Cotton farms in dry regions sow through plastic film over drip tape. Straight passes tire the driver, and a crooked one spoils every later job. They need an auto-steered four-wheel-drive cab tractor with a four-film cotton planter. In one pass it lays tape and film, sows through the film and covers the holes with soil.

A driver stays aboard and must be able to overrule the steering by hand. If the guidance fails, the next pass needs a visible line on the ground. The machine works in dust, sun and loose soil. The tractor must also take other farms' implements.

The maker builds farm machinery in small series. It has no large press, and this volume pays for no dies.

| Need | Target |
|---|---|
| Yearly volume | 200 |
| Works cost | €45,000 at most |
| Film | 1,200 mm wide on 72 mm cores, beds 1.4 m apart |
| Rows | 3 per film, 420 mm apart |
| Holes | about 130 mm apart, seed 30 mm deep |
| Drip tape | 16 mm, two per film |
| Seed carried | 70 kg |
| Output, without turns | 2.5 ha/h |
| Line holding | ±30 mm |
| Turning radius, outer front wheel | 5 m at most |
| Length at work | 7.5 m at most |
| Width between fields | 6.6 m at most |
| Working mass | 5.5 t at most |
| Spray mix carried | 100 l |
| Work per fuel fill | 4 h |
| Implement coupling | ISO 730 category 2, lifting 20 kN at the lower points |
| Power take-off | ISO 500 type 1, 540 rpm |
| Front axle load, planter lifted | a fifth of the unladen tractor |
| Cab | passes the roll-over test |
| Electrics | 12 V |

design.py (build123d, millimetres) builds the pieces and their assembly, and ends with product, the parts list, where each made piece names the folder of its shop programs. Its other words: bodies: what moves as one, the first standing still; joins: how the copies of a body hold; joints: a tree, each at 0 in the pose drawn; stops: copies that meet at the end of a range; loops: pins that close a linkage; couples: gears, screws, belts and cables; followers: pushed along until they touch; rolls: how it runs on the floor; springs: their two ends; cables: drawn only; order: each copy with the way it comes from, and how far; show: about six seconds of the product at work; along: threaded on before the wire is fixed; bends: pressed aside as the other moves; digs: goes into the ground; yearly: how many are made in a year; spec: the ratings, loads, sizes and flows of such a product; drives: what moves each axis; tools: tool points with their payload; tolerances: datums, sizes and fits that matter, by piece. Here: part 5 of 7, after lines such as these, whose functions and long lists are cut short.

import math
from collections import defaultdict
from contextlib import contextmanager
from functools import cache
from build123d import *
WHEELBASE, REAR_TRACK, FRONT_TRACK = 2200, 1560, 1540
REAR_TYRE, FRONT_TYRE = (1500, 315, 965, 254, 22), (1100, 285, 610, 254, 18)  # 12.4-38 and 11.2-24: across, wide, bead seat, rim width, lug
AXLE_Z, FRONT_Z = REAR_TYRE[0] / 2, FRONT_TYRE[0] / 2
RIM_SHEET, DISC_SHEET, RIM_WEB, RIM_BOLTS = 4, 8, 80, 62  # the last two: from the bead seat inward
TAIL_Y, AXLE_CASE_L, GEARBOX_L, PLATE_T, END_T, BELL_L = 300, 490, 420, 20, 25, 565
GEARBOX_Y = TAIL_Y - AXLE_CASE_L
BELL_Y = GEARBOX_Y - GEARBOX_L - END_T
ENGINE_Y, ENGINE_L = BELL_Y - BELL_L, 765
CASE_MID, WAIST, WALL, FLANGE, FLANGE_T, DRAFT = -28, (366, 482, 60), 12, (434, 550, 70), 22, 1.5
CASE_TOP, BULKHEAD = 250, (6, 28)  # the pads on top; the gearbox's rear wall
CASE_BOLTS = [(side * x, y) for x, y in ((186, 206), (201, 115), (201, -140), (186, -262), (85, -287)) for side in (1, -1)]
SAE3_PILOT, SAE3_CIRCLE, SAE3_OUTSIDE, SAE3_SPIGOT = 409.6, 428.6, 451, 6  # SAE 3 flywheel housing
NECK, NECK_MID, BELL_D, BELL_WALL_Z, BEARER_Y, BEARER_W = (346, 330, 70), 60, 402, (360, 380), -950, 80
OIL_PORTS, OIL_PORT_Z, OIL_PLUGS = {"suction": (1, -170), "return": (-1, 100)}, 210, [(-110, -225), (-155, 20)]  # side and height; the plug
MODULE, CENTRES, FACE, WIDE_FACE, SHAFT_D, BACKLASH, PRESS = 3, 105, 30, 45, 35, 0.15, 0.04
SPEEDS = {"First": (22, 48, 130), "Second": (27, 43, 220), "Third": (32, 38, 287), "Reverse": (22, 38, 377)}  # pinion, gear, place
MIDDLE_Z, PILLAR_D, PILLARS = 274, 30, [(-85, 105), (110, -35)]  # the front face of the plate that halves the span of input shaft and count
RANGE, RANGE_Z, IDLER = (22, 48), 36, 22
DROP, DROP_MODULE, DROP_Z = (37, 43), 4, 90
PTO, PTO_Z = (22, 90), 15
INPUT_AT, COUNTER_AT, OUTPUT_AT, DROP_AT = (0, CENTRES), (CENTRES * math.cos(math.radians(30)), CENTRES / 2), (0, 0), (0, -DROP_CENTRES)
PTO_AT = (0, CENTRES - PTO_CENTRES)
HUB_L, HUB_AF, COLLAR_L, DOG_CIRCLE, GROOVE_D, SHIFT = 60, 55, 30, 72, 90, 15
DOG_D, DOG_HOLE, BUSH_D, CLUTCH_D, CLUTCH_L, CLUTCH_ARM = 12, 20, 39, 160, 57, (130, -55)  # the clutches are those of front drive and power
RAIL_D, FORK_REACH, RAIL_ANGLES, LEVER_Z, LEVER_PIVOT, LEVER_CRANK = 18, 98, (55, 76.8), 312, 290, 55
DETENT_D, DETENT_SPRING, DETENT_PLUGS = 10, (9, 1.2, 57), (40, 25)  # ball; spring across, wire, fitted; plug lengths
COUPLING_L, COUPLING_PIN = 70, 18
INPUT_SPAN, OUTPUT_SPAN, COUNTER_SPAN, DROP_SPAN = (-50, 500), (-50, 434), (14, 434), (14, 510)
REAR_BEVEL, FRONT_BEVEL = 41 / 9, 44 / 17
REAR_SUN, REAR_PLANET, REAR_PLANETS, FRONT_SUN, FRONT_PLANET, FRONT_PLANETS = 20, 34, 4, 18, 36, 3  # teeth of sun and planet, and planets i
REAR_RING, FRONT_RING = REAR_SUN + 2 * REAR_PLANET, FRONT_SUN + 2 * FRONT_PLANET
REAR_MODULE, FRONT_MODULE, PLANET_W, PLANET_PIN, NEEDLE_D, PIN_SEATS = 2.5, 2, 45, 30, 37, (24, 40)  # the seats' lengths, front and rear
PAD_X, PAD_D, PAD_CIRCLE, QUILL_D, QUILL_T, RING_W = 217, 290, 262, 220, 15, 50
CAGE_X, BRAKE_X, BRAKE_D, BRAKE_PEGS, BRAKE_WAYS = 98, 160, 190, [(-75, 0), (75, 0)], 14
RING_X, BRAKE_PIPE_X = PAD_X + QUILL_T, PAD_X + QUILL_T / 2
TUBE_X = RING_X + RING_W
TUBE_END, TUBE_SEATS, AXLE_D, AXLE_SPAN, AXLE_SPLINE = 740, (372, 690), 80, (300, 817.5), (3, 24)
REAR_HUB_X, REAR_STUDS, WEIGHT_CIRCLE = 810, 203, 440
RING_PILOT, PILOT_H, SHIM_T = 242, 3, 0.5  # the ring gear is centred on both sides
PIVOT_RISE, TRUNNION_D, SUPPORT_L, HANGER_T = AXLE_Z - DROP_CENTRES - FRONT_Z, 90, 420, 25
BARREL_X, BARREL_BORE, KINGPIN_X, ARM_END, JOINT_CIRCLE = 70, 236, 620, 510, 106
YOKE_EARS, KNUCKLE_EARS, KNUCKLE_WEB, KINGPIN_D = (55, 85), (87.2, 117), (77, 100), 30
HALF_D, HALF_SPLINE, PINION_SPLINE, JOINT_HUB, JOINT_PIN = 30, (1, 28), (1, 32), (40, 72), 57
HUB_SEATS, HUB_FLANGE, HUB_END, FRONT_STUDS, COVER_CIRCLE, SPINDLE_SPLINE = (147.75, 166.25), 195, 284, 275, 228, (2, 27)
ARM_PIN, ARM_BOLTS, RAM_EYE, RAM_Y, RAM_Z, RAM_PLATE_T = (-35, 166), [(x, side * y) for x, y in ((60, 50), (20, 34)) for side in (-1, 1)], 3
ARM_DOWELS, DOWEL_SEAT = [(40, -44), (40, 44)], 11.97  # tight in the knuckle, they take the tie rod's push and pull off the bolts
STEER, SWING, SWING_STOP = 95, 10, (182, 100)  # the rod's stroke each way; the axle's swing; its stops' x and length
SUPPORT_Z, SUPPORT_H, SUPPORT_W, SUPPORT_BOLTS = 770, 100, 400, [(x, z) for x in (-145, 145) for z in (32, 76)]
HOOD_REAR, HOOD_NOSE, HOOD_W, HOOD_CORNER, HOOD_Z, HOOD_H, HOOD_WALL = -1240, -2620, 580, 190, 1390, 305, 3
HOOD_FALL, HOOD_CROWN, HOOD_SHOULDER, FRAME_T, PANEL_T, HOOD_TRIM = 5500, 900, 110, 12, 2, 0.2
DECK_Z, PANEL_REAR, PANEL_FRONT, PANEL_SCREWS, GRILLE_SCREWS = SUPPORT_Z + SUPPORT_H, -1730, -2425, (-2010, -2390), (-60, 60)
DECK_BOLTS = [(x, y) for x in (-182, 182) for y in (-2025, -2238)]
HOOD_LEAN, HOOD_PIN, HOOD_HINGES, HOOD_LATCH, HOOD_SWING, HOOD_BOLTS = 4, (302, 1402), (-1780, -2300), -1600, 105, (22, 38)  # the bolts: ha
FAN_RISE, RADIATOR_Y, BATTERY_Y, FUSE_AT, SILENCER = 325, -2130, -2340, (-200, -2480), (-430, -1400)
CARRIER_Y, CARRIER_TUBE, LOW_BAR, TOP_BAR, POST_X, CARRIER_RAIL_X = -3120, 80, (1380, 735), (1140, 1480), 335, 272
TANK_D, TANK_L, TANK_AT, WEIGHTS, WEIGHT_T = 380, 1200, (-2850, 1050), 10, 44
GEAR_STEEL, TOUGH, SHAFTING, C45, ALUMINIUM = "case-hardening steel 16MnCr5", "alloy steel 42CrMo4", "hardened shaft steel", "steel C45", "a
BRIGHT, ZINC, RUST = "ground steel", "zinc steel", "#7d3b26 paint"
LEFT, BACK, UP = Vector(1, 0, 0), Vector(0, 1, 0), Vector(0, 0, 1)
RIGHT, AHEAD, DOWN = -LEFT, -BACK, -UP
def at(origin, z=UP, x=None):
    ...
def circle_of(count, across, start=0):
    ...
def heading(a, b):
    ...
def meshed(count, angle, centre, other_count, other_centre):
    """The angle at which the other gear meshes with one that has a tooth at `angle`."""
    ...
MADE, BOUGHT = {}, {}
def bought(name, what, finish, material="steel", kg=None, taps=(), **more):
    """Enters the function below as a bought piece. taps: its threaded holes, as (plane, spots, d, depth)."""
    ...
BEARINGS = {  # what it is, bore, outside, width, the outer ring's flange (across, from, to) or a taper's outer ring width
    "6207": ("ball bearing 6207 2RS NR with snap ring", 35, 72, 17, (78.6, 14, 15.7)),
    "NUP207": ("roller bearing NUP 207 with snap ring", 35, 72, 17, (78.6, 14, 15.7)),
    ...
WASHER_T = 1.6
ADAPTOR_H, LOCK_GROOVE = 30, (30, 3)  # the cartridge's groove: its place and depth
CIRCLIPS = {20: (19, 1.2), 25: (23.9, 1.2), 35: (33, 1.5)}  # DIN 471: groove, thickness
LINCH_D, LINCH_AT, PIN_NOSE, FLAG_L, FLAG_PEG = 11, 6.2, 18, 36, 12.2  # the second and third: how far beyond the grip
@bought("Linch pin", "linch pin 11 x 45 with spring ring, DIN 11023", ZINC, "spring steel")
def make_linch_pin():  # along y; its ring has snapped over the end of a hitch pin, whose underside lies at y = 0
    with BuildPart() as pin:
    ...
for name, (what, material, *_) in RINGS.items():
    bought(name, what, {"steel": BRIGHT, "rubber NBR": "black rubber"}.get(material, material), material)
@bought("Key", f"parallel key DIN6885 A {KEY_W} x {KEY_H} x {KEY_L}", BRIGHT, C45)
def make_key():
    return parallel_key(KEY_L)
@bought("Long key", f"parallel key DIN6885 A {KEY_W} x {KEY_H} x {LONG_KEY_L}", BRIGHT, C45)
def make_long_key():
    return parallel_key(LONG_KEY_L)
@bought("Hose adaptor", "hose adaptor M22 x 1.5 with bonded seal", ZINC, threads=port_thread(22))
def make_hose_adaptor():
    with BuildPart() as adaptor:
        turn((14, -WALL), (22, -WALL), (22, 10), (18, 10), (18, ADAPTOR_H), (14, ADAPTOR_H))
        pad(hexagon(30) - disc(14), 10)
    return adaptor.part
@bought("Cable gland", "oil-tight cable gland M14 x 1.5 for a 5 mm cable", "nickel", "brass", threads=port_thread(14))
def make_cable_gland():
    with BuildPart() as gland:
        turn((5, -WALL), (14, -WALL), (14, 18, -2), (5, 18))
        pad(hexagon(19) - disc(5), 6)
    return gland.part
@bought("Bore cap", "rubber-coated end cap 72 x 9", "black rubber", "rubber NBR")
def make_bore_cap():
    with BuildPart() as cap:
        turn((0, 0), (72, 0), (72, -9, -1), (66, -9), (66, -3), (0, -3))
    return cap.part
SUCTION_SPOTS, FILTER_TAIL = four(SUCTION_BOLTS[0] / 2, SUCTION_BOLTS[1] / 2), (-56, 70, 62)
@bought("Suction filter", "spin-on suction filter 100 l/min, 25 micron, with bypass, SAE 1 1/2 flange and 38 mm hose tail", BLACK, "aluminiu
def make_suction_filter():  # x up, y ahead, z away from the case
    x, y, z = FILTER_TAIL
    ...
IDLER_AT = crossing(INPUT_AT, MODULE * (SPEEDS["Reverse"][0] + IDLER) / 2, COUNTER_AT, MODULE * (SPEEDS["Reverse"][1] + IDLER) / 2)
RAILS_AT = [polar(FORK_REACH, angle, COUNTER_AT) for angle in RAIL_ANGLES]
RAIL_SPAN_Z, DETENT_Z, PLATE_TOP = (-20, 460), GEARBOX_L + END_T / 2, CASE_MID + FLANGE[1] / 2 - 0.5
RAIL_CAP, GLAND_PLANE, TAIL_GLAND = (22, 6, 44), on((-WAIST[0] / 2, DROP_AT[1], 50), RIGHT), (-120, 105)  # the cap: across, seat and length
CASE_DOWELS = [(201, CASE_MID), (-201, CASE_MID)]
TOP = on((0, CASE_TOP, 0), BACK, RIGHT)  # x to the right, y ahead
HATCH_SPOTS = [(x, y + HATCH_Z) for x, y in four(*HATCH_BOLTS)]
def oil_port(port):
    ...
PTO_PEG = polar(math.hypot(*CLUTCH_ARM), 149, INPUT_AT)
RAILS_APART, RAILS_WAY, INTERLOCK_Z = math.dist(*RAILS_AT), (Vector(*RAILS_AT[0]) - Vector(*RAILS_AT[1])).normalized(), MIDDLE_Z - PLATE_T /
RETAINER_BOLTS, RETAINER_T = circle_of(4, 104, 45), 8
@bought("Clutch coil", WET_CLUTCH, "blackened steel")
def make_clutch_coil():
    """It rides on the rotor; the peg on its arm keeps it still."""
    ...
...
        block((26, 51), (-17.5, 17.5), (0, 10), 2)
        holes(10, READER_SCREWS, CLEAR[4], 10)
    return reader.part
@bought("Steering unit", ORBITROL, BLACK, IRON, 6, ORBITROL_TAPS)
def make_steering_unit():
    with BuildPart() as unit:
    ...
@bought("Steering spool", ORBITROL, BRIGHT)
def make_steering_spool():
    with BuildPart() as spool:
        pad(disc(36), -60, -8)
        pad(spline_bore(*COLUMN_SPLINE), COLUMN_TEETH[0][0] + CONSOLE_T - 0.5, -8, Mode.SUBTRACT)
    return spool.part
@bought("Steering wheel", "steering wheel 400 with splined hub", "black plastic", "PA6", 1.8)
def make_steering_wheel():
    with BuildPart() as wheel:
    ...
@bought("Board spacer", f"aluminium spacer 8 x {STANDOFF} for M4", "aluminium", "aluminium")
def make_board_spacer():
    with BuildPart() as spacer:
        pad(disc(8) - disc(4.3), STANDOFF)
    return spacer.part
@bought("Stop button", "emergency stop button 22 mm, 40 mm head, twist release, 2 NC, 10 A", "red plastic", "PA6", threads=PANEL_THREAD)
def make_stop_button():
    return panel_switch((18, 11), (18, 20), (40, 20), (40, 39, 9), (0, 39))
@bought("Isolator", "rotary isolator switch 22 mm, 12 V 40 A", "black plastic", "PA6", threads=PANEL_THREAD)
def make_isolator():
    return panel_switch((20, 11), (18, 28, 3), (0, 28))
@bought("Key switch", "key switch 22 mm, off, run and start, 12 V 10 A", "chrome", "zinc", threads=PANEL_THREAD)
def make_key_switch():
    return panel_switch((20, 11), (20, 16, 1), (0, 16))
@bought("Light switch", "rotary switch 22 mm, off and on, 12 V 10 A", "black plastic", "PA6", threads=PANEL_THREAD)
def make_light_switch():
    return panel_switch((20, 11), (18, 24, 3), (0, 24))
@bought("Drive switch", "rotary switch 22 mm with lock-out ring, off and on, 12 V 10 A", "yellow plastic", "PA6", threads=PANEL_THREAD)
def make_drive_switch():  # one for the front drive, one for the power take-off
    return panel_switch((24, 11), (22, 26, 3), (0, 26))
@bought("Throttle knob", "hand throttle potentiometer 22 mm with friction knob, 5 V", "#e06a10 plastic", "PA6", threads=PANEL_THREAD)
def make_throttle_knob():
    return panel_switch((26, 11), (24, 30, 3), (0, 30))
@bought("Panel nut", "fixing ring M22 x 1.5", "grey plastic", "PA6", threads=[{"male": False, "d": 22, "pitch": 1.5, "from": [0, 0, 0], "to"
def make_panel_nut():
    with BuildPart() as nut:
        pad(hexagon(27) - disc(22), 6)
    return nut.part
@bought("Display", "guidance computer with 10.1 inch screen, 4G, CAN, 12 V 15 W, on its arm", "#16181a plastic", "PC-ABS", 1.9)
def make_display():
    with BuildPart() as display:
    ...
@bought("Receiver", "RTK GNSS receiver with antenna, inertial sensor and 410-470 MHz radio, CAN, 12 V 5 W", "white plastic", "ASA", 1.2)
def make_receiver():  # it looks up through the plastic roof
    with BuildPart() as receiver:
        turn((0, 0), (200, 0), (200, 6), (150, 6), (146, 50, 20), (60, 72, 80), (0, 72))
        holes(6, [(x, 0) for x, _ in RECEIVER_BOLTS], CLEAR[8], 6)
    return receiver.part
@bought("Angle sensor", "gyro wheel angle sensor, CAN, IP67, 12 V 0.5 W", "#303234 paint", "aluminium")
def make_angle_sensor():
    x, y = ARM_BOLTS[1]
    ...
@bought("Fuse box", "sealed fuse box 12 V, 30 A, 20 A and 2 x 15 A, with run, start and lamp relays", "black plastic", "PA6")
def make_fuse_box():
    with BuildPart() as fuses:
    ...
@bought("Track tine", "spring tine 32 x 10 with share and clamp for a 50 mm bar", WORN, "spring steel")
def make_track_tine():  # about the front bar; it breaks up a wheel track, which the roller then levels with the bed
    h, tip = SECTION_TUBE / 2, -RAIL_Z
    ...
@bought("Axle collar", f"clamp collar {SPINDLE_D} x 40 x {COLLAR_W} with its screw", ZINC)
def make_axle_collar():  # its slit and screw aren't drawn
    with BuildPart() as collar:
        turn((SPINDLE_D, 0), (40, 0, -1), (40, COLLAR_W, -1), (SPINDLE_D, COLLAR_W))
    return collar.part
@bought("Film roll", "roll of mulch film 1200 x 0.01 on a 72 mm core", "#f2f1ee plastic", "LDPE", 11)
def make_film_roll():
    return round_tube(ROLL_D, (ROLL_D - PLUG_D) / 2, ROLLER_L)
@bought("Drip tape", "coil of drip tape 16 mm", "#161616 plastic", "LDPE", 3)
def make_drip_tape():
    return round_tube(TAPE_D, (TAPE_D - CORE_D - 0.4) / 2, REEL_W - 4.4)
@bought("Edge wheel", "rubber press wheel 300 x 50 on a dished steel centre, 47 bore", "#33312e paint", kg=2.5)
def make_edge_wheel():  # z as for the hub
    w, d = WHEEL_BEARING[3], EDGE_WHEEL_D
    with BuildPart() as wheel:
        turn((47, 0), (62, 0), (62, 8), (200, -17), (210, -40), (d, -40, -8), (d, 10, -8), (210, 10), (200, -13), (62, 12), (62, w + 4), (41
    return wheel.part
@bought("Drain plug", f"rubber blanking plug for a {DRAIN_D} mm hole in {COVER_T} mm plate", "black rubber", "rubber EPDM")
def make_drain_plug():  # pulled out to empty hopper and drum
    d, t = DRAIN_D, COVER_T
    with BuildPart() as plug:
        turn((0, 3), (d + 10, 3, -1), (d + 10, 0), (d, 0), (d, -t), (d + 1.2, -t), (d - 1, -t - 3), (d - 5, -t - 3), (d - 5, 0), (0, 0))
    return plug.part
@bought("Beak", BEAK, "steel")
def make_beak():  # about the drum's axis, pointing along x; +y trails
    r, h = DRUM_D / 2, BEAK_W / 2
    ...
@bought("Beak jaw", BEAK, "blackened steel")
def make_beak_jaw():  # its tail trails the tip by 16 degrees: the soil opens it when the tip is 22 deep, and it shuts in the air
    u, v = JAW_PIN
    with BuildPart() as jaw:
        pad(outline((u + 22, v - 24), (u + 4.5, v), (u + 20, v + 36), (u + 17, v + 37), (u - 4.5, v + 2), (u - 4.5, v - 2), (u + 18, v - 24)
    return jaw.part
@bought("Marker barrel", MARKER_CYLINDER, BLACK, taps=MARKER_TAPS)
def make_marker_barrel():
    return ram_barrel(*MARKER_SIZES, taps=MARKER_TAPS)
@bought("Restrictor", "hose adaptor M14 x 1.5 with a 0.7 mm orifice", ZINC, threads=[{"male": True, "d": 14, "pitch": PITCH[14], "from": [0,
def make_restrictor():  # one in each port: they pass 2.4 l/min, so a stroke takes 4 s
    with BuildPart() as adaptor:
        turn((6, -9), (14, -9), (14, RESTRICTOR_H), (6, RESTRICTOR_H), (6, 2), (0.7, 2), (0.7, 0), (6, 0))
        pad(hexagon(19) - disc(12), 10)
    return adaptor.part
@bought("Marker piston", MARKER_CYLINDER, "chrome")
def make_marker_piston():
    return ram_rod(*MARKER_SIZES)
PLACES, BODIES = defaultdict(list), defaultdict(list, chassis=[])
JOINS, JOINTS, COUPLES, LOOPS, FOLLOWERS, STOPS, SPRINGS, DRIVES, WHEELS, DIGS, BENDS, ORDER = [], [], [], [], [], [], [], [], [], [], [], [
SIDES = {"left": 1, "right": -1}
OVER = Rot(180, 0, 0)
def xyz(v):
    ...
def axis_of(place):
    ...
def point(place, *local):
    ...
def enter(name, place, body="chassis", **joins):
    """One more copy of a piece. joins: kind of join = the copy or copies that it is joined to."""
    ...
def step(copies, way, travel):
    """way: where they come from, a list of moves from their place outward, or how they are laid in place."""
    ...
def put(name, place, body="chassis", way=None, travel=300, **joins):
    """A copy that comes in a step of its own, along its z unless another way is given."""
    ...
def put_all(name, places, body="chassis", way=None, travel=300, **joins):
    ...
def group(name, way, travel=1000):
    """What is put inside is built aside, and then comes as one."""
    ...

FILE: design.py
def bolts(place, spots, d, length, body="chassis", grip=None, aside=None):
    """Bolts of class 10.9 with their heads on the place's XY plane: with lock nuts if a grip is given, else with thread-locking compound.
    aside: the further way out from a spot that something faces."""
    name, places = f"Bolt M{d}x{length}", [place * Pos(*spot) for spot in spots]
    BOUGHT[name] = {"bought": f"ISO4017 M{d}x{length}", "finish": ZINC}
    if aside:
        copies = [put(name, seat, body, [axis_of(place) * (length + 1), *aside(seat.position - place.position)]) for seat in places]
    else:
        copies = put_all(name, places, body, travel=length + 2)
    if grip:
        nuts(place * Pos(0, 0, -grip), spots, d, body, length - grip + 2)
    return copies


def cap_screws(place, spots, body="chassis"):
    """Socket heads of class 12.9: a key reaches them where a spanner has no room."""
    BOUGHT["Cap screw"] = {"bought": "ISO4762 M16x25", "finish": "blackened steel"}
    put_all("Cap screw", [place * Pos(*spot) for spot in spots], body, travel=27)


def outward(offset):
    return [offset.normalized() * 300]


def sideways(offset):
    return [(LEFT * offset.X if abs(offset.X) > 100 else DOWN).normalized() * 300]


def nuts(place, spots, d, body, travel, aside=()):
    BOUGHT[f"Lock nut M{d}"] = {"bought": f"ISO10511 M{d}", "finish": ZINC}
    return put_all(f"Lock nut M{d}", [place * Pos(*spot) * OVER for spot in spots], body, aside and [axis_of(place) * -travel, *aside], travel)


def washers(place, spots, d, body="chassis"):
    bought(f"Washer M{d}", f"large washer {d + 0.4} x {3 * d} x {WASHER_T}", ZINC)
    put_all(f"Washer M{d}", [place * Pos(*spot) for spot in spots], body, travel=20)


def grommet(place, d, t, sheet):
    bought(f"Grommet {d}x{t}", f"rubber grommet for a {d} mm hole in {t} mm sheet", "black rubber", "rubber EPDM")
    put(f"Grommet {d}x{t}", place, travel=t + 8, snap=sheet)


def pins(places, d, length, body, into, dowel=False):
    name = f"{'Dowel' if dowel else 'Spring pin'} {d}x{length}"
    bought(name, f"{'dowel pin ISO8734' if dowel else 'spring pin ISO8752'} {d} x {length}", "blackened steel")
    return put_all(name, places, body, travel=length + 25, press=into)


def circlips(places, d, body, shaft, travel=10):
    bought(f"Circlip {d}", f"snap ring for a {d} mm shaft, {CIRCLIPS[d][1]} thick", "blackened steel", "spring steel")
    for place in places:
        put(f"Circlip {d}", place, body, travel=travel, snap=shaft)


def clevis_pin(place, d, grip, body):
    """A headed pin through a grip, kept by a circlip."""
    bought(f"Clevis pin {d}x{grip:g}", f"grooved clevis pin {d} x {grip + 7:g}", ZINC, TOUGH)
    pin = put(f"Clevis pin {d}x{grip:g}", place, body, travel=grip + 9)
    circlips([place * Pos(0, 0, -grip - 0.15) * OVER], d, body, pin)


def bearing(size, place, shaft, housing, way=None, travel=300):
    """shaft and housing: (body, the copy that takes the ring)."""
    for part in ("inner", "outer"):
        bought(f"Bearing {size} {part}", BEARINGS[size][0], BRIGHT, "bearing steel 100Cr6")
    return step([enter(f"Bearing {size} {part}", place, body, press=seat) for part, (body, seat) in (("inner", shaft), ("outer", housing))], way or axis_of(place), travel)


def taper_ring(size, part, place, body, seat, way):
    """The cup or the cone of a taper bearing that is put together only when its shaft meets the housing."""
    bought(f"Bearing {size} {part}", BEARINGS[size][0], BRIGHT, "bearing steel 100Cr6")
    return put(f"Bearing {size} {part}", place, body, way, 50, press=seat)


def coming(name, later=1):
    """The name of a copy that is still to be put."""
    return f"{name}-{len(PLACES[name]) + later}"


def hinge(body, on, place, **more):
    JOINTS.append({"name": body, "type": "hinge", "on": on, "moves": body, "at": xyz(place.position), "axis": xyz(axis_of(place)), **more})
    return body


def slide(body, on, place, span, **more):
    return hinge(body, on, place, type="slide", range=[round(v, 2) for v in span], **more)


def couple(follows, drive, ratio, between, **more):
    COUPLES.append({"follows": follows, "drive": drive, "ratio": round(ratio, 6), "between": between, **more})


def loop(a, b, place, **more):
    LOOPS.append({"between": [a, b], "at": xyz(place.position), "axis": xyz(axis_of(place)), **more})


def stops(joint, span, between, other=None):
    STOPS.extend({"joint": joint, "at": round(end, 2), "between": pair} for end, pair in zip(span, (between, other or between)))

# ---------------------------------------------------------------- transmission

GEARBOX, AXLE_CASE, BELL, ENGINE = (at((0, y, AXLE_Z + rise), AHEAD) for y, rise in ((GEARBOX_Y, 0), (TAIL_Y, 0), (BELL_Y, 0), (ENGINE_Y, CENTRES)))
FRONT_AXLE, PIVOT = at((0, -WHEELBASE, FRONT_Z), LEFT), at((0, -WHEELBASE, FRONT_Z + PIVOT_RISE), AHEAD)
CROSSWISE = at((0, 0, 0), LEFT)


def shaft_at(centre, angle=0):
    return GEARBOX * Pos(*centre) * Rot(0, 0, angle)


def keyed(name, place, z, width, body, shaft, way):
    """A key, and a gear or hub pressed over it."""
    put("Long key" if width > FACE else "Key", place * Pos(0, 0, z + width / 2), body, Plane(place).x_dir, 20, press=shaft)
    return put(name, place * Pos(0, 0, z), body, way, 500, press=shaft)


def gearbox_bearings(place, body, shaft, ends=(BACK, AHEAD)):
    for way in ends:
        seat, housing = (Pos(0, 0, BULKHEAD[1] - 14), "Gearbox case-1") if way == BACK else (Pos(0, 0, GEARBOX_L + 14) * OVER, "End plate-1")
        bearing("NUP207" if way == BACK and body != "propeller shaft" else "6207", place * seat, (body, shaft), ("chassis", housing), way, 120)


def coupling(place, z, body, shaft, way, name="Coupling"):
    """A sleeve on the end of a shaft, and its first pin."""
    sleeve = put(name, place * Pos(0, 0, z), body, way, 50)
    cross_pin(place, z - way.dot(AHEAD) * COUPLING_PIN, body, [sleeve, shaft])
    return sleeve


def cross_pin(place, z, body, into):
    pins([place * at((0, 0, z), LEFT if Plane(place).x_dir.Z <= 0 else RIGHT)], 12, 50, body, into)


FIRST_ANGLE = meshed(SPEEDS["First"][0], 0, INPUT_AT, SPEEDS["First"][1], COUNTER_AT)
COUNTER_ANGLE = FIRST_ANGLE + 2 * math.degrees(math.asin((DOG_HOLE - DOG_D - 0.1) / 2 / DOG_CIRCLE))  # the dogs bear on the sides of their holes
OUTPUT_ANGLE = meshed(RANGE[0], COUNTER_ANGLE, COUNTER_AT, RANGE[1], OUTPUT_AT)
INPUT, COUNTER, OUTPUT = shaft_at(INPUT_AT), shaft_at(COUNTER_AT, COUNTER_ANGLE), shaft_at(OUTPUT_AT, OUTPUT_ANGLE)
DROP_SHAFT = shaft_at(DROP_AT, meshed(DROP[0], OUTPUT_ANGLE, OUTPUT_AT, DROP[1], DROP_AT))
IDLER_ANGLE = meshed(SPEEDS["Reverse"][0], 0, INPUT_AT, IDLER, IDLER_AT)
STROKES = [(0, 2 * SHIFT), (-SHIFT, SHIFT)]  # first gear is engaged


def bushed(name, place, body, way, bush="Gear bush"):
    with group(f"{coming(name)} with its bush", way, 400):
        gear = put(name, place * Pos(0, 0, 0.1), body)
        put(bush, place * Pos(0, 0, FACE - 0.1), body, travel=60, press=gear)
    return gear


def free_running(speed, name):
    """A gear in mesh, turned by whole teeth until its holes face the dogs."""
    pinion, count, z = SPEEDS[speed]
    angle = meshed(IDLER, IDLER_ANGLE, IDLER_AT, count, COUNTER_AT) if speed == "Reverse" else meshed(pinion, 0, INPUT_AT, count, COUNTER_AT)
    if speed != "First":
        angle = min((angle + 360 * k / count for k in range(count)), key=lambda a: abs((a - COUNTER_ANGLE + 60) % 120 - 60))
    return bushed(name, shaft_at(COUNTER_AT, angle) * Pos(0, 0, z), hinge(f"{speed.lower()} gear", "chassis", COUNTER), AHEAD)


def two_speeds(k, speeds, shaft):
    """Two free gears between thrust collars, and the shift collar between them."""
    (a, first), (b, second) = speeds
    put("Thrust collar", COUNTER * Pos(0, 0, SPEEDS[a][2] - 10), "countershaft", AHEAD, 400, press=shaft)
    gears = [free_running(a, first)]
    shift_set(k, shaft)
    gears.append(free_running(b, second))
    put("Thrust collar", COUNTER * Pos(0, 0, SPEEDS[b][2] + FACE), "countershaft", AHEAD, 400, press=shaft)
    return gears


def wet_clutch(name, place, peg, body, shaft, way):
    """place lies on the coil's back, z toward the gear; peg: the spot where its arm is held."""
    coil = at(place.position, axis_of(place), peg - place.position - axis_of(place) * (peg - place.position).dot(axis_of(place)))
    step([enter(f"{name} rotor", place, body, press=shaft), enter("Clutch coil", coil)], way, 300)


def shift_set(k, shaft):
    keyed("Shift hub", COUNTER, HUBS_Z[k], HUB_L, "countershaft", shaft, AHEAD)
    place, body = COUNTER * Pos(0, 0, HUBS_Z[k] + HUB_L / 2 - SHIFT - STROKES[k][0]), f"collar {k + 1}"
    with group(body, AHEAD, 400):
        collar = put("Shift collar", place, slide(body, "countershaft", COUNTER, STROKES[k]))
        pins([place * Pos(*spot) for spot in circle_of(3, DOG_CIRCLE, 60)], 12, 50, body, collar, dowel=True)
    FOLLOWERS.append({"joint": body, "between": [collar, f"Shift fork-{k + 1}"], "pushed": True})
    stops(body, STROKES[k], [collar, ("First gear-1", "Third gear-1")[k]], [collar, ("Second gear-1", "Third gear-2")[k]])


def fit_cartridge():
    """Shafts, gears, rails and forks are gathered on the end plate."""
    pinion = lambda speed: keyed(f"{speed} pinion".replace("Reverse", "First"), INPUT, SPEEDS[speed][2], FACE, "crankshaft", "Input shaft-1", AHEAD)
    with group("input shaft", UP):
        shaft = put("Input shaft", INPUT, hinge("crankshaft", "chassis", INPUT))
        pinions = [pinion("First"), pinion("Second")]
        gearbox_bearings(INPUT, "crankshaft", shaft, [BACK])
    with group("countershaft", Vector(0.866, 0, -0.5), 300):
        counter = put("Countershaft", COUNTER, hinge("countershaft", "chassis", COUNTER))
        keyed("Range pinion", COUNTER, RANGE_Z, WIDE_FACE, "countershaft", counter, BACK)
        gears = two_speeds(0, (("First", "First gear"), ("Second", "Second gear")), counter)
        gearbox_bearings(COUNTER, "countershaft", counter, [BACK])
    with group("middle plate", AHEAD, 600):
        middle = put("Middle plate", GEARBOX * Pos(0, 0, MIDDLE_Z - PLATE_T))
        put_all("Pillar", [GEARBOX * Pos(*spot, MIDDLE_Z) for spot in PILLARS])
        bolts(GEARBOX * Pos(0, 0, MIDDLE_Z - PLATE_T) * OVER, [(x, -y) for x, y in PILLARS], 12, 40)
    for place, owner in ((INPUT, ("crankshaft", shaft)), (COUNTER, ("countershaft", counter))):
        bearing("NUP207", place * Pos(0, 0, MIDDLE_Z - 14), owner, ("chassis", middle))
    pinions += [pinion("Third"), pinion("Reverse")]
    gears += two_speeds(1, (("Third", "Third gear"), ("Reverse", "Third gear")), counter)
    gearbox_bearings(COUNTER, "countershaft", counter, [AHEAD])
    with group("output shaft", Vector(-0.866, 0, -0.5), 300):
        shaft = put("Output shaft", OUTPUT, hinge("output shaft", "chassis", OUTPUT))
        put("Output collar", OUTPUT * Pos(0, 0, OUTPUT_SEAT), "output shaft", BACK, 100, press=shaft)
        for name, z in (("Range gear", RANGE_Z), ("Gear spacer", RANGE_Z + WIDE_FACE), ("Drop pinion", DROP_Z)):
            put(name, OUTPUT * Pos(0, 0, z), "output shaft", AHEAD, 500)
        put("Output collar", OUTPUT * Pos(0, 0, DROP_Z + FACE + 0.2), "output shaft", AHEAD, 400, press=shaft)
        gearbox_bearings(OUTPUT, "output shaft", shaft, [AHEAD])
    with group("drop shaft", DOWN, 300):
        shaft = put("Drop shaft", DROP_SHAFT, hinge("propeller shaft", "chassis", DROP_SHAFT))
        put("Long key", DROP_SHAFT * Pos(0, 0, DROP_KEYS[0]), "propeller shaft", Plane(DROP_SHAFT).x_dir, 20, press=shaft)
        peg = (GEARBOX * Pos(*DROP_AT) * Pos(*CLUTCH_ARM)).position
        wet_clutch("Front drive", DROP_SHAFT * Pos(0, 0, DROP_Z - CLUTCH_L), peg, "propeller shaft", shaft, BACK)
        bushed("Drop gear", DROP_SHAFT * Pos(0, 0, DROP_Z), "propeller shaft", AHEAD)
        put("Thrust collar", DROP_SHAFT * Pos(0, 0, DROP_Z + FACE), "propeller shaft", AHEAD, 400, press=shaft)
        gearbox_bearings(DROP_SHAFT, "propeller shaft", shaft)
    shifts = [Pos(0, 0, -SHIFT - stroke[0]) for stroke in STROKES]
    for k, (shift, angle) in enumerate(zip(shifts, RAIL_ANGLES)):
        fork = shaft_at(COUNTER_AT, angle) * shift * Pos(0, 0, HUBS_Z[k] + HUB_L / 2 - 5)
        put("Shift fork", fork, f"rail {k + 1}", Plane(fork).x_dir, press=f"Shift rail-{k + 1}")
    rails = [enter("Shift rail", shaft_at(centre) * shift, f"rail {k + 1}") for k, (shift, centre) in enumerate(zip(shifts, RAILS_AT))]
    for k in (1, 0):  # the interlock goes in between the two; the second rail is free only with the first in neutral
        seat = shaft_at(RAILS_AT[k])
        body = slide(f"rail {k + 1}", "chassis", seat, STROKES[k], holds_by=[f"Detent ball-{k + 1}", rails[k]], **({"after": {"rail 1": SHIFT}} if k else {}))
        step([rails[k]], AHEAD, 500)
        pins([seat * shifts[k] * at((-5, 0, LEVER_Z), RIGHT if k else LEFT)], 8, 28, body, rails[k], dowel=True)
        if k:
            lock = GEARBOX * at(Vector(*RAILS_AT[0], INTERLOCK_Z) - RAILS_WAY * (RAIL_D / 2 + INTERLOCK_L / 2 + 0.02), RAILS_WAY, UP)
            FOLLOWERS.append({"joint": "interlock", "between": [put("Interlock pin", lock, slide("interlock", "chassis", lock, (0, 1.1)), travel=80), rails[0]], "toward": 1})
    idler = shaft_at(IDLER_AT, IDLER_ANGLE) * Pos(0, 0, SPEEDS["Reverse"][2])
    with group("idler", AHEAD, 300):
        put("Idler pin", idler, press="End plate-1")
        bushed("Reverse idler", idler, hinge("idler", "chassis", idler), AHEAD, "Idler needles")
        put("Idler spacer", idler * Pos(0, 0, FACE))
    gearbox_bearings(INPUT, "crankshaft", "Input shaft-1", [AHEAD])
    plate, front = put("End plate", GEARBOX * Pos(0, 0, GEARBOX_L)), GEARBOX * Pos(0, 0, GEARBOX_L + END_T)
    bolts(front, PILLARS, 12, 45)
    put_all("Shaft seal", [front * Pos(*spot) for spot in (INPUT_AT, DROP_AT)], travel=100, press=plate)
    put_all("Bore cap", [front * Pos(*spot) for spot in (COUNTER_AT, OUTPUT_AT)], travel=30, press=plate)
    put_all("Rail cap", [front * Pos(*spot, -RAIL_CAP[1]) for spot in RAILS_AT], travel=60, glue=plate)
    for k, ((x, y), plug) in enumerate(zip(RAILS_AT, DETENT_PLUGS)):
        ball, body = GEARBOX * at((x, y + RAIL_D / 2 + 4.02, DETENT_Z), BACK), f"detent {k + 1}"
        FOLLOWERS.append({"joint": body, "between": [put("Detent ball", ball, slide(body, "chassis", ball, (0, 1.2)), travel=120), f"Shift rail-{k + 1}"], "toward": -1})
        tip = GEARBOX * at((x, PLATE_TOP - plug, DETENT_Z), BACK)
        SPRINGS.append({"copy": put("Detent spring", tip * Pos(0, 0, -DETENT_SPRING[2]), travel=120), "from": ["chassis", point(tip, 0, 0, 0)], "to": [body, point(tip, 0, 0, -DETENT_SPRING[2])]})
        bolts(tip * Pos(0, 0, plug), [(0, 0)], 12, plug)
    couple("countershaft", "output shaft", -RANGE[1] / RANGE[0], ["Range pinion-1", "Range gear-1"])
    couple("first gear", "countershaft", 1, [gears[0], "Dowel 12x50-1"])  # by the dogs; first gear is engaged
    couple("crankshaft", "first gear", -SPEEDS["First"][1] / SPEEDS["First"][0], [pinions[0], gears[0]])
    for k, speed in ((1, "Second"), (2, "Third")):
        couple(f"{speed.lower()} gear", "crankshaft", -SPEEDS[speed][0] / SPEEDS[speed][1], [gears[k], pinions[k]])
    couple("idler", "crankshaft", -SPEEDS["Reverse"][0] / IDLER, ["Reverse idler-1", pinions[3]])
    couple("reverse gear", "idler", -IDLER / SPEEDS["Reverse"][1], [gears[3], "Reverse idler-1"])
    couple("propeller shaft", "output shaft", -DROP[0] / DROP[1], ["Drop gear-1", "Drop pinion-1"])


def fit_gearbox():
    case = put("Gearbox case", GEARBOX)
    with group("cartridge", AHEAD, 600):
        fit_cartridge()
    bearing("NUP310", OUTPUT * Pos(0, 0, OUTPUT_SEAT) * OVER, ("output shaft", "Output shaft-1"), ("chassis", case), BACK, 120)
    put("Hose adaptor", GEARBOX * oil_port("return").location, travel=20)
    put("Cable gland", GEARBOX * GLAND_PLANE.location, travel=20)
    pins([GEARBOX * Pos(x, y, GEARBOX_L + END_T / 2) for x, y in CASE_DOWELS], 12, 50, "chassis", [case, "End plate-1"], dowel=True)
    pins([GEARBOX * Pos(x, y) * OVER for x, y in CASE_DOWELS], 12, 30, "chassis", case, dowel=True)
    with group("gearbox cover", UP, 250):
        cover = put("Gearbox cover", GEARBOX * TOP.location)
        upright = lambda x: GEARBOX * at((x, LEVER_PIVOT, LEVER_Z), LEFT, DOWN)
        blocks = put_all("Lever block", [upright(x + dx) for x in LEVERS_X for dx in (-9, 9)], way=UP, weld=cover)
        tilts = [(SHIFT + stroke[0]) / (LEVER_PIVOT - y) for stroke, (_, y) in zip(STROKES, RAILS_AT)]
        slits = [GEARBOX * TOP.location * Pos(-x - 4, LEVER_Z - tilt * (LEVER_PIVOT - CASE_TOP + 1.5), -3) for x, tilt in zip(LEVERS_X, tilts)]
        BENDS.extend([seal, f"Gear lever-{k + 1}"] for k, seal in enumerate(put_all("Lever seal", slits, way=DOWN, glue=cover)))
    bolts(GEARBOX * TOP.location * Pos(0, 0, 8), HATCH_SPOTS, 8, 20)
    for k, (x, (_, y)) in enumerate(zip(LEVERS_X, RAILS_AT)):
        place, body = upright(x) * Rot(0, 0, math.degrees(math.atan(tilts[k]))), f"gear lever {k + 1}"
        lever = place * Pos(0, 0, 8 * k) * Rot(0, 180 * k, 0)
        put("Gear lever", lever, hinge(body, "chassis", place), Plane(place).y_dir, 250)
        LEVERS.append((lever, body))
        loop(body, f"rail {k + 1}", GEARBOX * at((x, y, LEVER_Z - SHIFT - STROKES[k][0]), LEFT), type="slot", along=xyz(Plane(place).y_dir))
        pins([upright(x + 4) * (OVER if k else Pos())], 12, 30, "chassis", blocks[2 * k:2 * k + 2], dowel=True)
    sleeve = coupling(INPUT, INPUT_SPAN[0], "crankshaft", "Input shaft-1", BACK)
    shaft = put("PTO drive shaft", INPUT, "crankshaft", BACK)
    cross_pin(INPUT, INPUT_SPAN[0] - COUPLING_PIN, "crankshaft", [sleeve, shaft])
    sleeve = coupling(INPUT, INPUT_SPAN[1], "crankshaft", "Input shaft-1", AHEAD)
    shaft = put("Clutch shaft", INPUT * Pos(0, 0, INPUT_SPAN[1]), "crankshaft")
    cross_pin(INPUT, INPUT_SPAN[1] + COUPLING_PIN, "crankshaft", [sleeve, shaft])
    housing = put("Clutch housing", BELL, travel=700)
    bolts(GEARBOX * Pos(0, 0, GEARBOX_L - FLANGE_T) * OVER, [(x, -y) for x, y in CASE_BOLTS], 12, 65, aside=sideways)
    wall = BELL * Pos(*INPUT_AT, BELL_WALL_Z[1])
    bearing("6207", wall * Pos(0, 0, -14), ("crankshaft", shaft), ("chassis", housing))
    put("Clutch slave", wall)
    bolts(wall * Pos(0, 0, 10), circle_of(2, 116), 8, 20)


LEVERS = []


def planets(name, pin, place, carrier, pins_in, ratio, ring_gear, way):
    """A stage's planets on needle cups; place lies on the pins' heads, and the pins point along its z."""
    copies = []
    for k, spot in enumerate(PLANET_SPOTS[name]):
        seat, body = place * Pos(*spot) * Rot(0, 0, heading((0, 0), spot)), f"{carrier} planet {k + 1}"
        with group(body, way, 100):
            put(pin, seat, carrier, press=pins_in)
            copies.append(put(name, seat * Pos(0, 0, 0.5), hinge(body, carrier, seat)))
            put("Needle cup", seat * Pos(0, 0, PLANET_W + 0.5), body, press=copies[-1])
        couple(body, carrier, -ratio, [copies[-1], ring_gear], planet=True)
    return copies


def fit_wheel(end, size, place, dish, body):
    """Two rim halves, the tyre between them, and the disc; place is the wheel's middle, z outward."""
    put(f"{end} rim half", place * OVER, body)
    tyre_copy = put(f"{end} tyre", place * (OVER if axis_of(place).X < 0 else Pos()), body, axis_of(place))
    put(f"{end} rim half", place, body)
    put(f"{end} wheel disc", place * Pos(0, 0, RIM_SHEET + dish) * OVER, body, axis_of(place))
    bolts(place * Pos(0, 0, RIM_SHEET + DISC_SHEET), rim_bolts(size), 12, 35, body, 2 * RIM_SHEET + DISC_SHEET)
    if end == "Rear":  # the front wheels are geared to these
        WHEELS.append([body, tyre_copy])


def fit_rear_side(side, s):
    place, out, wheel, sun = at((0, 0, AXLE_Z), s * LEFT), s * LEFT, f"{side} rear wheel", f"{side} rear sun"
    circle = circle_of(8, PAD_CIRCLE, 22.5)
    with group(f"{side} bearing carrier", out, 300):
        carrier = put("Bearing carrier", place * Rot(0, 0, 90 - 90 * s))
        put("Rear shim", place * Pos(0, 0, CAGE_X + BEARINGS["30214"][3] + SHIM_T), way=-out, travel=40)
        taper_ring("30214", "outer", place * Pos(0, 0, CAGE_X + BEARINGS["30214"][3]) * OVER, "chassis", carrier, -out)
    with group(f"{side} brake", out, 400):
        step([enter("Brake housing", place * Pos(0, 0, BRAKE_X), press=carrier), enter("Brake discs", place * Pos(0, 0, BRAKE_X) * Rot(0, 0, 180 / REAR_SUN), sun)], out, 100)
        shaft = put("Rear sun shaft", place * Rot(0, 0, 180 / REAR_SUN), sun)
    ring_gear = put("Rear ring gear", place * Pos(0, 0, RING_X))
    with group(f"{side} axle tube", out, 200):
        tube = put("Axle tube", place)
        axle = put("Axle shaft", place, hinge(wheel, "chassis", place), travel=600)
        bearing("30216", place * Pos(0, 0, TUBE_SEATS[0]) * OVER, (wheel, axle), ("chassis", tube))
        put("Axle spacer", place, wheel, travel=500)
        bearing("30216", place * Pos(0, 0, TUBE_SEATS[1]), (wheel, axle), ("chassis", tube))
        put("Axle seal", place * Pos(0, 0, TUBE_END), press=tube)
        put("Rear hub", place, wheel)
        spider = put("Planet carrier", place, wheel, -out)
        for end in (place * Pos(0, 0, REAR_HUB_X + DISC_SHEET), place * Pos(0, 0, AXLE_SPAN[0]) * OVER):
            put("End washer", end, wheel)
            bolts(end * Pos(0, 0, 8), [(0, 0)], 16, 35, wheel)
        gears = planets("Rear planet", "Long planet pin", place * Pos(0, 0, TUBE_X - PLANET_W - 2), wheel, spider, REAR_RING / REAR_PLANET, ring_gear, -out)
    bolts(place * Pos(0, 0, TUBE_X + FLANGE_T), circle, 12, 110, aside=outward)
    ratio = 1 + REAR_RING / REAR_SUN
    if s > 0:
        couple(sun, wheel, ratio, [shaft, gears[0]], planet=True)
        couple("rear differential", sun, 1, ["Rear crown wheel-1", "Rear side gear-1"], unit=True)
    else:
        couple(sun, "rear differential", -1, ["Rear side gear-2", "Rear crown wheel-1"], unit=True)
        couple(wheel, sun, 1 / ratio, [gears[0], shaft], planet=True)


def fit_rear_axle():
    case, across = put("Rear axle housing", AXLE_CASE), at((0, 0, AXLE_Z), LEFT)
    with group("rear differential", AHEAD, 500):
        gears = [enter("Rear side gear", at((0, 0, AXLE_Z), s * LEFT) * Rot(0, 0, 180 / REAR_SUN), hinge(f"{side} rear sun", "chassis", at((0, 0, AXLE_Z), s * LEFT))) for side, s in SIDES.items()]
        cage = enter("Rear crown wheel", across, hinge("rear differential", "chassis", across))
        step([cage, *gears, enter("Rear bevel pinion", OUTPUT * Pos(0, 0, GEARBOX_Y), "output shaft", press="Output shaft-1")], AHEAD, 0)
        for s in SIDES.values():
            taper_ring("30214", "inner", at((s * (CAGE_X + BEARINGS["30214"][3]), 0, AXLE_Z), s * RIGHT), "rear differential", cage, s * LEFT)
    couple("output shaft", "rear differential", -REAR_BEVEL, ["Rear bevel pinion-1", cage], unit=True)
    for side, s in SIDES.items():
        fit_rear_side(side, s)
    with group("gearbox", AHEAD, 600):
        fit_gearbox()
    bolts(AXLE_CASE * Pos(0, 0, AXLE_CASE_L - FLANGE_T) * OVER, [(x, -y) for x, y in CASE_BOLTS], 12, 40, aside=sideways)
    suction, drive, seat = GEARBOX * oil_port("suction").location, "PTO drive shaft-1", INPUT * Pos(0, 0, PTO_Z - AXLE_CASE_L)
    put("Suction filter", suction)
    bolts(suction * Pos(0, 0, 14), SUCTION_SPOTS, 12, 35)
    put("Long key", INPUT * Pos(0, 0, PTO_KEYS[0]), "crankshaft", [LEFT * 12, BACK * 200], press=drive)
    wet_clutch("PTO", seat * Pos(0, 0, WIDE_FACE + CLUTCH_L) * OVER, (AXLE_CASE * Pos(*PTO_PEG)).position, "crankshaft", drive, BACK)
    pinion = bushed("PTO pinion", seat, "crankshaft", BACK)
    put("Thrust collar", seat * Pos(0, 0, -10), "crankshaft", BACK, press=drive)
    pins([AXLE_CASE * Pos(x, y) * OVER for x, y in CASE_DOWELS], 12, 30, "chassis", case, dowel=True)
    stub = AXLE_CASE * Pos(*PTO_AT) * Rot(0, 0, meshed(PTO[0], 0, INPUT_AT, PTO[1], PTO_AT))
    with group("tail cover", BACK, 300):
        cover = put("Tail cover", AXLE_CASE * Pos(0, 0, -PLATE_T))
        fit_link_ears(cover)
        put("PTO shield", AXLE_CASE * Pos(*PTO_AT, -PLATE_T), way=BACK, weld=cover)
        put("Bore cap", AXLE_CASE * Pos(*INPUT_AT, -PLATE_T - 3.5) * OVER, travel=30, press=cover)
        put("Cable gland", AXLE_CASE * Pos(*TAIL_GLAND, -PLATE_T) * OVER, travel=20)
        shaft = coming("PTO stub")
        bearing("6207", AXLE_CASE * Pos(*INPUT_AT, -14), ("crankshaft", drive), ("chassis", cover))
        bearing("cartridge", stub * Pos(0, 0, -100), ("power take-off", shaft), ("chassis", cover))
        put("Bearing retainer", AXLE_CASE * Pos(*PTO_AT))
        bolts(AXLE_CASE * Pos(*PTO_AT, RETAINER_T), RETAINER_BOLTS, 8, 20)
        put("PTO stub", stub, hinge("power take-off", "chassis", stub), AHEAD)
        put("PTO gear", stub * Pos(0, 0, PTO_Z), "power take-off", AHEAD, press=shaft)
        put("PTO cap", stub, way=BACK, clamp="Bearing cartridge outer-1")
    bolts(AXLE_CASE * Pos(0, 0, -PLATE_T) * OVER, [(x, -y) for x, y in CASE_BOLTS], 12, 40)
    cap_screws(AXLE_CASE * Pos(0, 0, -PLATE_T) * OVER, [(x, -y) for x, y in OIL_PLUGS])
    couple("power take-off", "crankshaft", -PTO[0] / PTO[1], ["PTO gear-1", pinion])
    return case


# ---------------------------------------------------------------- engine and front axle

def fit_engine():
    face, fan = ENGINE * Pos(0, 0, 10) * OVER, ENGINE * Pos(0, FAN_RISE)
    with group("engine", AHEAD, 200):
        step([enter("Engine", ENGINE), enter("Crankshaft", ENGINE, "crankshaft"), enter("Fan", fan, hinge("fan", "chassis", fan))], AHEAD, 0)
        put("Fan belt", ENGINE, way="wound")
        step([enter(name, face, "crankshaft") for name in ("Clutch cover", "Clutch disc")], BACK, 100)
        bolts(face * Pos(0, 0, 6), CLUTCH_BOLTS, 8, 20, "crankshaft")
        pump = ENGINE * ENGINE_TAPS[3][0].location
        put("Hydraulic pump", pump)
        bolts(pump * Pos(0, 0, 14), ENGINE_TAPS[3][1], 10, 35)
    bolts(ENGINE * Pos(0, 0, -16) * OVER, circle_of(12, SAE3_CIRCLE, 15), 10, 35, aside=outward)
    COUPLES.append({"follows": "fan", "drive": "crankshaft", "between": ["Fan-1", "Crankshaft-1"], "belt": "Fan belt-1"})


def fit_front_side(side, s):
    out, place = s * LEFT, at((0, -WHEELBASE, FRONT_Z), s * LEFT)
    king = place * Pos(0, 0, KINGPIN_X)
    knuckle, wheel, half, cross, sun = (f"{side} {name}" for name in ("knuckle", "front wheel", "half shaft", "cross", "front sun"))
    with group(f"{side} axle arm", out, 300):
        arm = put("Axle arm", place, "front axle")
        put("Front shim", place * Pos(0, 0, FRONT_CAGE + BEARINGS["30210"][3] + SHIM_T), "front axle", -out, 40)
        taper_ring("30210", "outer", place * Pos(0, 0, FRONT_CAGE + BEARINGS["30210"][3]) * OVER, "front axle", arm, -out)
    bolts(place * Pos(0, 0, RAM_PLATE_X), [(x, y * s) for x, y in circle_of(8, PAD_CIRCLE, 22.5)[:6]], 12, 45, "front axle")
    bearing("6306", place * Pos(0, 0, ARM_END - 19), (half, coming("Half shaft")), ("front axle", arm))
    yoke = coming("Axle yoke")
    with group(f"{side} yoke", out):
        put("Axle yoke", king, "front axle")
        for way in (UP, DOWN):
            put("Kingpin bush", at(king.position + way * YOKE_EARS[1], way), "front axle", press=yoke)
    bolts(king * Pos(0, 0, YOKE_WEB[0]), circle_of(6, JOINT_CIRCLE), 12, 45, "front axle")
    outer = king * Rot(0, 0, 180 / FRONT_SUN)
    inner = outer * Rot(0, 0, 90)
    with group(half, out, 700):
        shaft = put("Half shaft", inner * Pos(0, 0, -KINGPIN_X), half)
        yokes = [enter("Joint yoke", inner * OVER, half), enter("Joint yoke", outer, hinge(sun, knuckle, king))]
        step([*yokes, enter("Joint cross", inner, hinge(cross, half, inner * CROSSWISE))], out, 100)
        pins([inner * at((0, 0, -JOINT_PIN), LEFT)], 10, 50, half, [yokes[0], shaft])
    loop(cross, sun, outer * CROSSWISE * Pos(0, 0, 37))
    with group(knuckle, out, 200):
        fork = put("Knuckle", king, hinge(knuckle, "front axle", at(king.position)))
        spindle = put("Spindle", king, knuckle)
        bolts(king * Pos(0, 0, KNUCKLE_WEB[0]) * OVER, circle_of(6, JOINT_CIRCLE), 12, 35, knuckle)
        put("Spindle bush", king * Pos(0, 0, NUT_X + 12), knuckle, press=spindle)
        put("Spindle bush", king * Pos(0, 0, KNUCKLE_WEB[1] - 10) * OVER, knuckle, press=spindle, travel=30)
    for way in (UP, DOWN):
        put("Kingpin", at(king.position, way), knuckle, travel=60, press=fork)
    under = at(king.position + DOWN * (KNUCKLE_EARS[1] + 8), s * UP, out)
    pins([at(king.position + out * x + BACK * y + DOWN * KNUCKLE_EARS[1], DOWN) for x, y in ARM_DOWELS], 12, 30, knuckle, fork, dowel=True)
    put("Steering arm", under * Pos(0, 0, -8), knuckle, DOWN)
    bolts(at(under.position + DOWN * 8, DOWN), [(s * x, y) for x, y in ARM_BOLTS], 12, 40, knuckle)
    if s > 0:
        top = Pos(KINGPIN_X, -WHEELBASE, FRONT_Z + KNUCKLE_EARS[1])
        put("Angle sensor", top, knuckle)
        bolts(top * Pos(0, 0, 5), ARM_BOLTS[:2], 12, 25, knuckle)
    with group(f"{side} hub", out):
        hub = put("Front hub", king, hinge(wheel, knuckle, king))
        bearing("30212", king * Pos(0, 0, HUB_SEATS[0]) * OVER, (knuckle, spindle), (wheel, hub))
        put("Hub seal", king * Pos(0, 0, KNUCKLE_WEB[1] + 15) * OVER, wheel, press=hub, travel=30)
        put("Hub spacer", king, knuckle)
        bearing("30212", king * Pos(0, 0, HUB_SEATS[1]), (knuckle, spindle), (wheel, hub))
    put("Ring holder", king, knuckle)
    put("Hub nut", king * Pos(0, 0, NUT_X), knuckle)
    ring_gear = put("Front ring gear", king, knuckle)
    sun_shaft = put("Front sun shaft", outer, sun)
    pins([outer * at((0, 0, JOINT_PIN), LEFT)], 10, 50, sun, [yokes[1], sun_shaft])
    with group(f"{side} hub cover", out):
        cover = put("Hub cover", king * Pos(0, 0, HUB_END), wheel)
        gears = planets("Front planet", "Planet pin", king * Pos(0, 0, PLANET_X), wheel, cover, FRONT_RING / FRONT_PLANET, ring_gear, -out)
    bolts(king * Pos(0, 0, HUB_END + HUB_LIP + 12), circle_of(8, COVER_CIRCLE, 22.5), 8, 30, wheel)
    couple(half, "front differential", s, [f"Front side gear-{(3 - s) // 2}", "Front crown wheel-1"], unit=True)
    couple(wheel, sun, 1 / (1 + FRONT_RING / FRONT_SUN), [gears[0], sun_shaft], planet=True)


def fit_steering_cylinder():
    ram = FRONT_AXLE * Pos(RAM_Y, RAM_Z)
    barrel, rod = step([enter("Steering barrel", ram, "front axle"), enter("Steering rod", ram, slide("steering", "front axle", ram, (-STEER, STEER)))], BACK, 300)
    stops("steering", (-STEER, STEER), [rod, barrel])
    DRIVES.append({"joint": "steering", "by": [barrel, rod], "rated": 27000, "peak": 30000, "speed": 70})  # 2155 mm2 at 125 and 140 bar; 9 l/min
    for side, s in SIDES.items():
        put("Cylinder plate", FRONT_AXLE * Pos(0, 0, s * RAM_PLATE_X + (s - 1) * RAM_PLATE_T / 2), "front axle", s * LEFT)
        for spots, length in ((RAM_PLATE_BOLTS[:2], 65), (RAM_PLATE_BOLTS[2:], 40)):
            bolts(at((s * (RAM_PLATE_X + RAM_PLATE_T), -WHEELBASE, FRONT_Z), s * LEFT), [(x, y * s) for x, y in spots], 12, length, "front axle")
        eye, pin = (at((s * x, y - WHEELBASE, FRONT_Z + RAM_Z)) for x, y in ((RAM_EYE, RAM_Y), (KINGPIN_X + ARM_PIN[0], ARM_PIN[1])))
        body = hinge(f"{side} tie rod", "steering", eye)
        put("Tie rod", at(eye.position + DOWN * 8, UP, pin.position - eye.position), body, BACK)
        clevis_pin(eye * Pos(0, 0, 19), 20, 38, "steering")
        clevis_pin(pin * Pos(0, 0, -8) * OVER, 20, 34, body)
        loop(body, f"{side} knuckle", pin)


def fit_front_axle():
    centre = put("Axle centre", FRONT_AXLE, hinge("front axle", "chassis", PIVOT, range=[-SWING, SWING]))
    pinion = DROP_SHAFT * Pos(0, 0, GEARBOX_Y + WHEELBASE) * OVER
    with group("front differential", RIGHT, 200):
        places = {side: at(FRONT_AXLE.position, s * LEFT) for side, s in SIDES.items()}
        gears = [enter("Front side gear", place * Rot(0, 0, 90 + 180 / FRONT_SUN), hinge(f"{side} half shaft", "front axle", place)) for side, place in places.items()]
        cage = enter("Front crown wheel", FRONT_AXLE, hinge("front differential", "front axle", FRONT_AXLE))
        step([cage, *gears, enter("Front bevel pinion", pinion, "propeller shaft", press="Pinion shaft-1")], LEFT, 0)
        for place in places.values():
            taper_ring("30210", "inner", place * Pos(0, 0, FRONT_CAGE + BEARINGS["30210"][3]) * OVER, "front differential", cage, axis_of(place))
    with group("pinion shaft", BACK):
        shaft = put("Pinion shaft", pinion, "propeller shaft")
        bearing("cartridge", pinion * Pos(0, 0, CARTRIDGE_SEAT), ("propeller shaft", shaft), ("front axle", centre))
        circlips([pinion * Pos(0, 0, PINION_CLIP + 0.05)], SHAFT_D, "propeller shaft", shaft, 60)
    for way in (Pos(), OVER):
        bolts(FRONT_AXLE * Pos(*LOCK_SPOT) * way * Pos(0, 0, BEARINGS["cartridge"][2] / 2 - LOCK_GROOVE[1] + 25), [(0, 0)], 12, 25, "front axle")
    couple("front differential", "propeller shaft", 1 / FRONT_BEVEL, [cage, "Front bevel pinion-1"], unit=True)
    for side, s in SIDES.items():
        fit_front_side(side, s)
    fit_steering_cylinder()


def fit_front_end():
    support = at((0, -WHEELBASE, SUPPORT_Z))
    sleeve = coupling(DROP_SHAFT, DROP_SPAN[1], "propeller shaft", "Drop shaft-1", AHEAD)
    shaft = put("Propeller shaft", DROP_SHAFT, "propeller shaft")
    cross_pin(DROP_SHAFT, DROP_SPAN[1] + COUPLING_PIN, "propeller shaft", [sleeve, shaft])
    coupling(DROP_SHAFT, PROP_SPAN[1], "propeller shaft", shaft, AHEAD, "Spline sleeve")
    with group("front axle", AHEAD):
        fit_front_axle()
        with group("front support", UP):
            put("Front support", support)
            put_all("Swing stop", [support * Pos(s * SWING_STOP[0], 0) * OVER for s in SIDES.values()])
            swing = bolts(support * Pos(0, 0, -SWING_STOP[1]) * OVER, [(s * SWING_STOP[0], 0) for s in SIDES.values()], 16, 130)
        for name, way in (("Rear hanger", BACK), ("Front hanger", AHEAD)):
            face = at(PIVOT.position + way * SUPPORT_L / 2, way, LEFT if way.Y < 0 else RIGHT)
            with group(name.lower(), way):
                plate = put(name, face)
                if way == AHEAD:
                    weld_carrier(plate)
                put("Pivot bush", face * OVER, press=plate)
        bolts(support * at((0, -SUPPORT_L / 2 - HANGER_T, 0), AHEAD), SUPPORT_BOLTS, 16, 50)
    bolts(support * at((0, SUPPORT_L / 2 - 30, 0), AHEAD), sorted(SUPPORT_BOLTS, key=lambda spot: spot[1]), 16, 85, aside=lambda _: [UP * 110, AHEAD * 900])
    stops("front axle", (-SWING, SWING), ["Axle arm-2", swing[1]], ["Axle arm-1", swing[0]])

def fit_hood():
    deck = Pos(0, 0, DECK_Z + FRAME_T)
    put("Deck plate", Pos(0, 0, DECK_Z), way=[UP * 10, AHEAD * 58, UP * 900])
    bolts(deck, DECK_BOLTS, 12, 35)
    radiator, battery = deck * Pos(0, RADIATOR_Y), deck * Pos(0, BATTERY_Y)
    put("Radiator", radiator, way=[UP * 9, AHEAD * 150, UP * 900])
    bolts(radiator * Pos(0, 0, 6), RADIATOR_FEET, 10, 20)
    put("Battery", battery)
    bolts(battery * Pos(0, 0, 8), BATTERY_FEET, 10, 20)
    put("Fuse box", deck * Pos(*FUSE_AT))
    bolts(deck * Pos(*FUSE_AT, 4), [(0, -5)], 10, 20)
    cleaner = radiator * CLEANER_TAPS[0][0].location
    put("Air cleaner", cleaner)
    bolts(cleaner * Pos(0, 0, 6), CLEANER_TAPS[0][1], 8, 20)
    with group("hood frame", UP, 500):
        frame = put("Hood frame", Pos(0, 0, HOOD_Z - FRAME_T))
        put("Grille", Pos(), way=AHEAD)
        nose = at((0, HOOD_NOSE - PANEL_T, 0), AHEAD)
        bolts(nose, [(x, PANEL_ROWS[1]) for x in GRILLE_SCREWS], 6, 16)
        put("Headlamp", Pos(), way=AHEAD)
        bolts(nose * Pos(0, LAMP_Z, -PANEL_T) * OVER, HEADLAMP_TAPS[0][1], 8, 12)
    bolts(nose, [(x, PANEL_ROWS[0]) for x in GRILLE_SCREWS], 6, 16)
    for s in SIDES.values():
        put("Side panel", at((s * (HOOD_W + PANEL_T) / 2 - PANEL_T / 2, 0, 0), LEFT), way=s * LEFT, travel=100)
        holes_used = [(y, z) for y in PANEL_SCREWS for z in PANEL_ROWS] + [(y + dy, PANEL_ROWS[1]) for y in HOOD_HINGES for dy, _ in FITTING_SPOTS if s < 0]
        bolts(at((s * (HOOD_W / 2 + PANEL_T), 0, 0), s * LEFT), [(y, s * z) for y, z in holes_used], 6, 16)
    with group("hood", UP, 500):
        shell = put("Hood", Pos(0, 0, HOOD_Z), "hood")
        put("Hood cap", Pos(0, 0, HOOD_Z) * HOOD_CAP, "hood", travel=20, snap=shell)
        for s, y in HOOD_FITTINGS:
            edge, side = at((s * HOOD_W / 2, y, HOOD_Z), UP, s * LEFT), Pos(0, 0, HOOD_Z) * hood_side(s, y).location
            fixed, moving = ("Hood hinge", "Hood leaf") if s > 0 else ("Hood catch", "Hood striker")
            unit = step([enter(fixed, edge), enter(moving, edge, "hood")], s * LEFT, 60)
            bolts(side * Pos(0, 0, LEAF_T), FITTING_SPOTS, 6, 16, "hood")
            washers(side * Pos(0, 0, -HOOD_WALL) * OVER, FITTING_SPOTS, 6, "hood")
            nuts(side * Pos(0, 0, -HOOD_WALL - WASHER_T), FITTING_SPOTS, 6, "hood", 12)
    for s, y in HOOD_FITTINGS:
        bolts(at((s * (HOOD_W / 2 + LEAF_T) + PANEL_T * (s > 0), y, PANEL_ROWS[1]), s * LEFT), FITTING_SPOTS, 6, 16)
    hinge("hood", "chassis", at((HOOD_PIN[0], HOOD_HINGES[0], HOOD_PIN[1]), BACK), range=[0, HOOD_SWING], holds_by=unit)  # it opens past its balance, and stays there
    stops("hood", (0, HOOD_SWING), [shell, frame], ["Hood leaf-1", "Hood hinge-1"])
    outlet = ENGINE * ENGINE_TAPS[2][0].location
    can = Pos(SILENCER[0], SILENCER[1], outlet.position.Z)
    with group("silencer", RIGHT):
        silencer = put("Silencer", can)
        put("Exhaust stack", can * at((0, 0, 745), LEFT), way=UP, weld=silencer)
    bolts(outlet * Pos(0, 0, 10), ENGINE_TAPS[2][1], 10, 35)


TANK, STACK_AT = at((0, *TANK_AT), LEFT), at((0, CARRIER_Y, LOW_BAR[1]), LEFT)


def weld_carrier(hanger_plate):
    rails = put_all("Carrier rail", [at((s * CARRIER_RAIL_X, HANGER_FACE, LOW_BAR[1]), AHEAD) for s in SIDES.values()], weld=hanger_plate)
    low = put("Low bar", at((-LOW_BAR[0] / 2, CARRIER_Y, LOW_BAR[1]), LEFT), way=AHEAD, weld=rails)
    posts = put_all("Carrier post", [Pos(s * POST_X, CARRIER_Y, LOW_BAR[1] + CARRIER_TUBE / 2) for s in SIDES.values()], weld=low)
    put("Top bar", at((-TOP_BAR[0] / 2, CARRIER_Y, TOP_BAR[1]), LEFT), way=UP, weld=posts)
    put_all("Weight ear", [STACK_AT * Pos(0, 0, s * (WEIGHTS * WEIGHT_T / 2 + 5) - 5) for s in SIDES.values()], way=AHEAD, weld=low)
    for rail, s in zip(rails, SIDES.values()):
        put("Tank saddle", TANK * Pos(0, 0, s * CARRIER_RAIL_X - 5), way=UP, weld=rail)


def load_carrier():
    with group("spray tank", UP, 900):
        put("Filler cap", TANK * at((0, TANK_D / 2 + 20, 0), BACK), snap=put("Spray tank", TANK))
    for s in SIDES.values():
        put("Tank strap", TANK * Pos(0, 0, s * CARRIER_RAIL_X), way=UP, travel=900)
        bolts(Pos(s * CARRIER_RAIL_X, TANK_AT[0], LOW_BAR[1] + CARRIER_TUBE / 2 + 3), [(0, -STRAP_FOOT), (0, STRAP_FOOT)], 12, 110, grip=CARRIER_TUBE + 3)
    for k in range(WEIGHTS):
        put("Front weight", STACK_AT * Pos(0, 0, (k - (WEIGHTS - 1) / 2) * WEIGHT_T), way=[UP * 60, AHEAD * 400])
    put("Weight rod", STACK_AT * Pos(*WEIGHT_ROD, WEIGHT_ROD_L / 2), travel=WEIGHT_ROD_L + 20)
    for way in (Pos(), OVER):
        nuts(STACK_AT * Pos(*WEIGHT_ROD) * way * Pos(0, 0, -WEIGHTS * WEIGHT_T / 2 - 10), [(0, 0)], 16, "chassis", 30)


def fit_wheels():
    for side, s in SIDES.items():
        rear, front = (at((s * track / 2, y, z), s * LEFT) for track, y, z in ((REAR_TRACK, 0, AXLE_Z), (FRONT_TRACK, -WHEELBASE, FRONT_Z)))
        body, face = f"{side} rear wheel", rear * Pos(0, 0, REAR_HUB_X + DISC_SHEET - REAR_TRACK / 2)
        with group(body, s * LEFT):
            fit_wheel("Rear", REAR_TYRE, rear, REAR_DISH, body)
            put("Wheel weight", face, body)
            bolts(face * Pos(0, 0, 55), circle_of(4, WEIGHT_CIRCLE, 45), 16, 85, body, 55 + DISC_SHEET)
        bolts(face, circle_of(8, REAR_STUDS, 22.5), 20, 35, body)
        body = f"{side} front wheel"
        with group(body, s * LEFT):
            fit_wheel("Front", FRONT_TYRE, front, FRONT_DISH, body)
        cap_screws(front * Pos(0, 0, RIM_SHEET + FRONT_DISH + DISC_SHEET), circle_of(8, FRONT_STUDS, 22.5), body)


# ---------------------------------------------------------------- hitch and cab

def across(x, spot=(0, 0), angle=0):
    """The place of a piece that is drawn as (y, z)."""
    return at((x, *spot), LEFT) * Rot(0, 0, angle)


def pair(near, t, middle=0):
    """The places of two such plates, t thick, that stand `near` from a middle."""
    return [across(middle + near), across(middle - near - t)]


def pin_across(x, s, spot, d, grip, body):
    clevis_pin(at((x, *spot), s * LEFT), d, round(grip, 1), body)


def hitch_pin(x, s, spot, d, grip, body, flag, aside=()):
    """A pin that a linch pin keeps: both come out by hand."""
    name, place = f"Hitch pin {d:g}x{grip:g}", at((x, *spot), s * LEFT, flag)
    bought(name, f"category 2 hitch pin {d:g} x {grip + PIN_NOSE:g} with flag", ZINC, TOUGH)
    seat = place * Rot(0, 0, 180 * (Plane(place).y_dir.dot(UP + BACK) < 0)) * Pos(0, -d / 2, -grip - LINCH_AT)
    put("Linch pin", seat, body, [Plane(seat).y_dir * 130, *aside], snap=put(name, place, body, travel=grip + PIN_NOSE + 2))


PORTS = {}  # for each cylinder and port: the spot so high above it
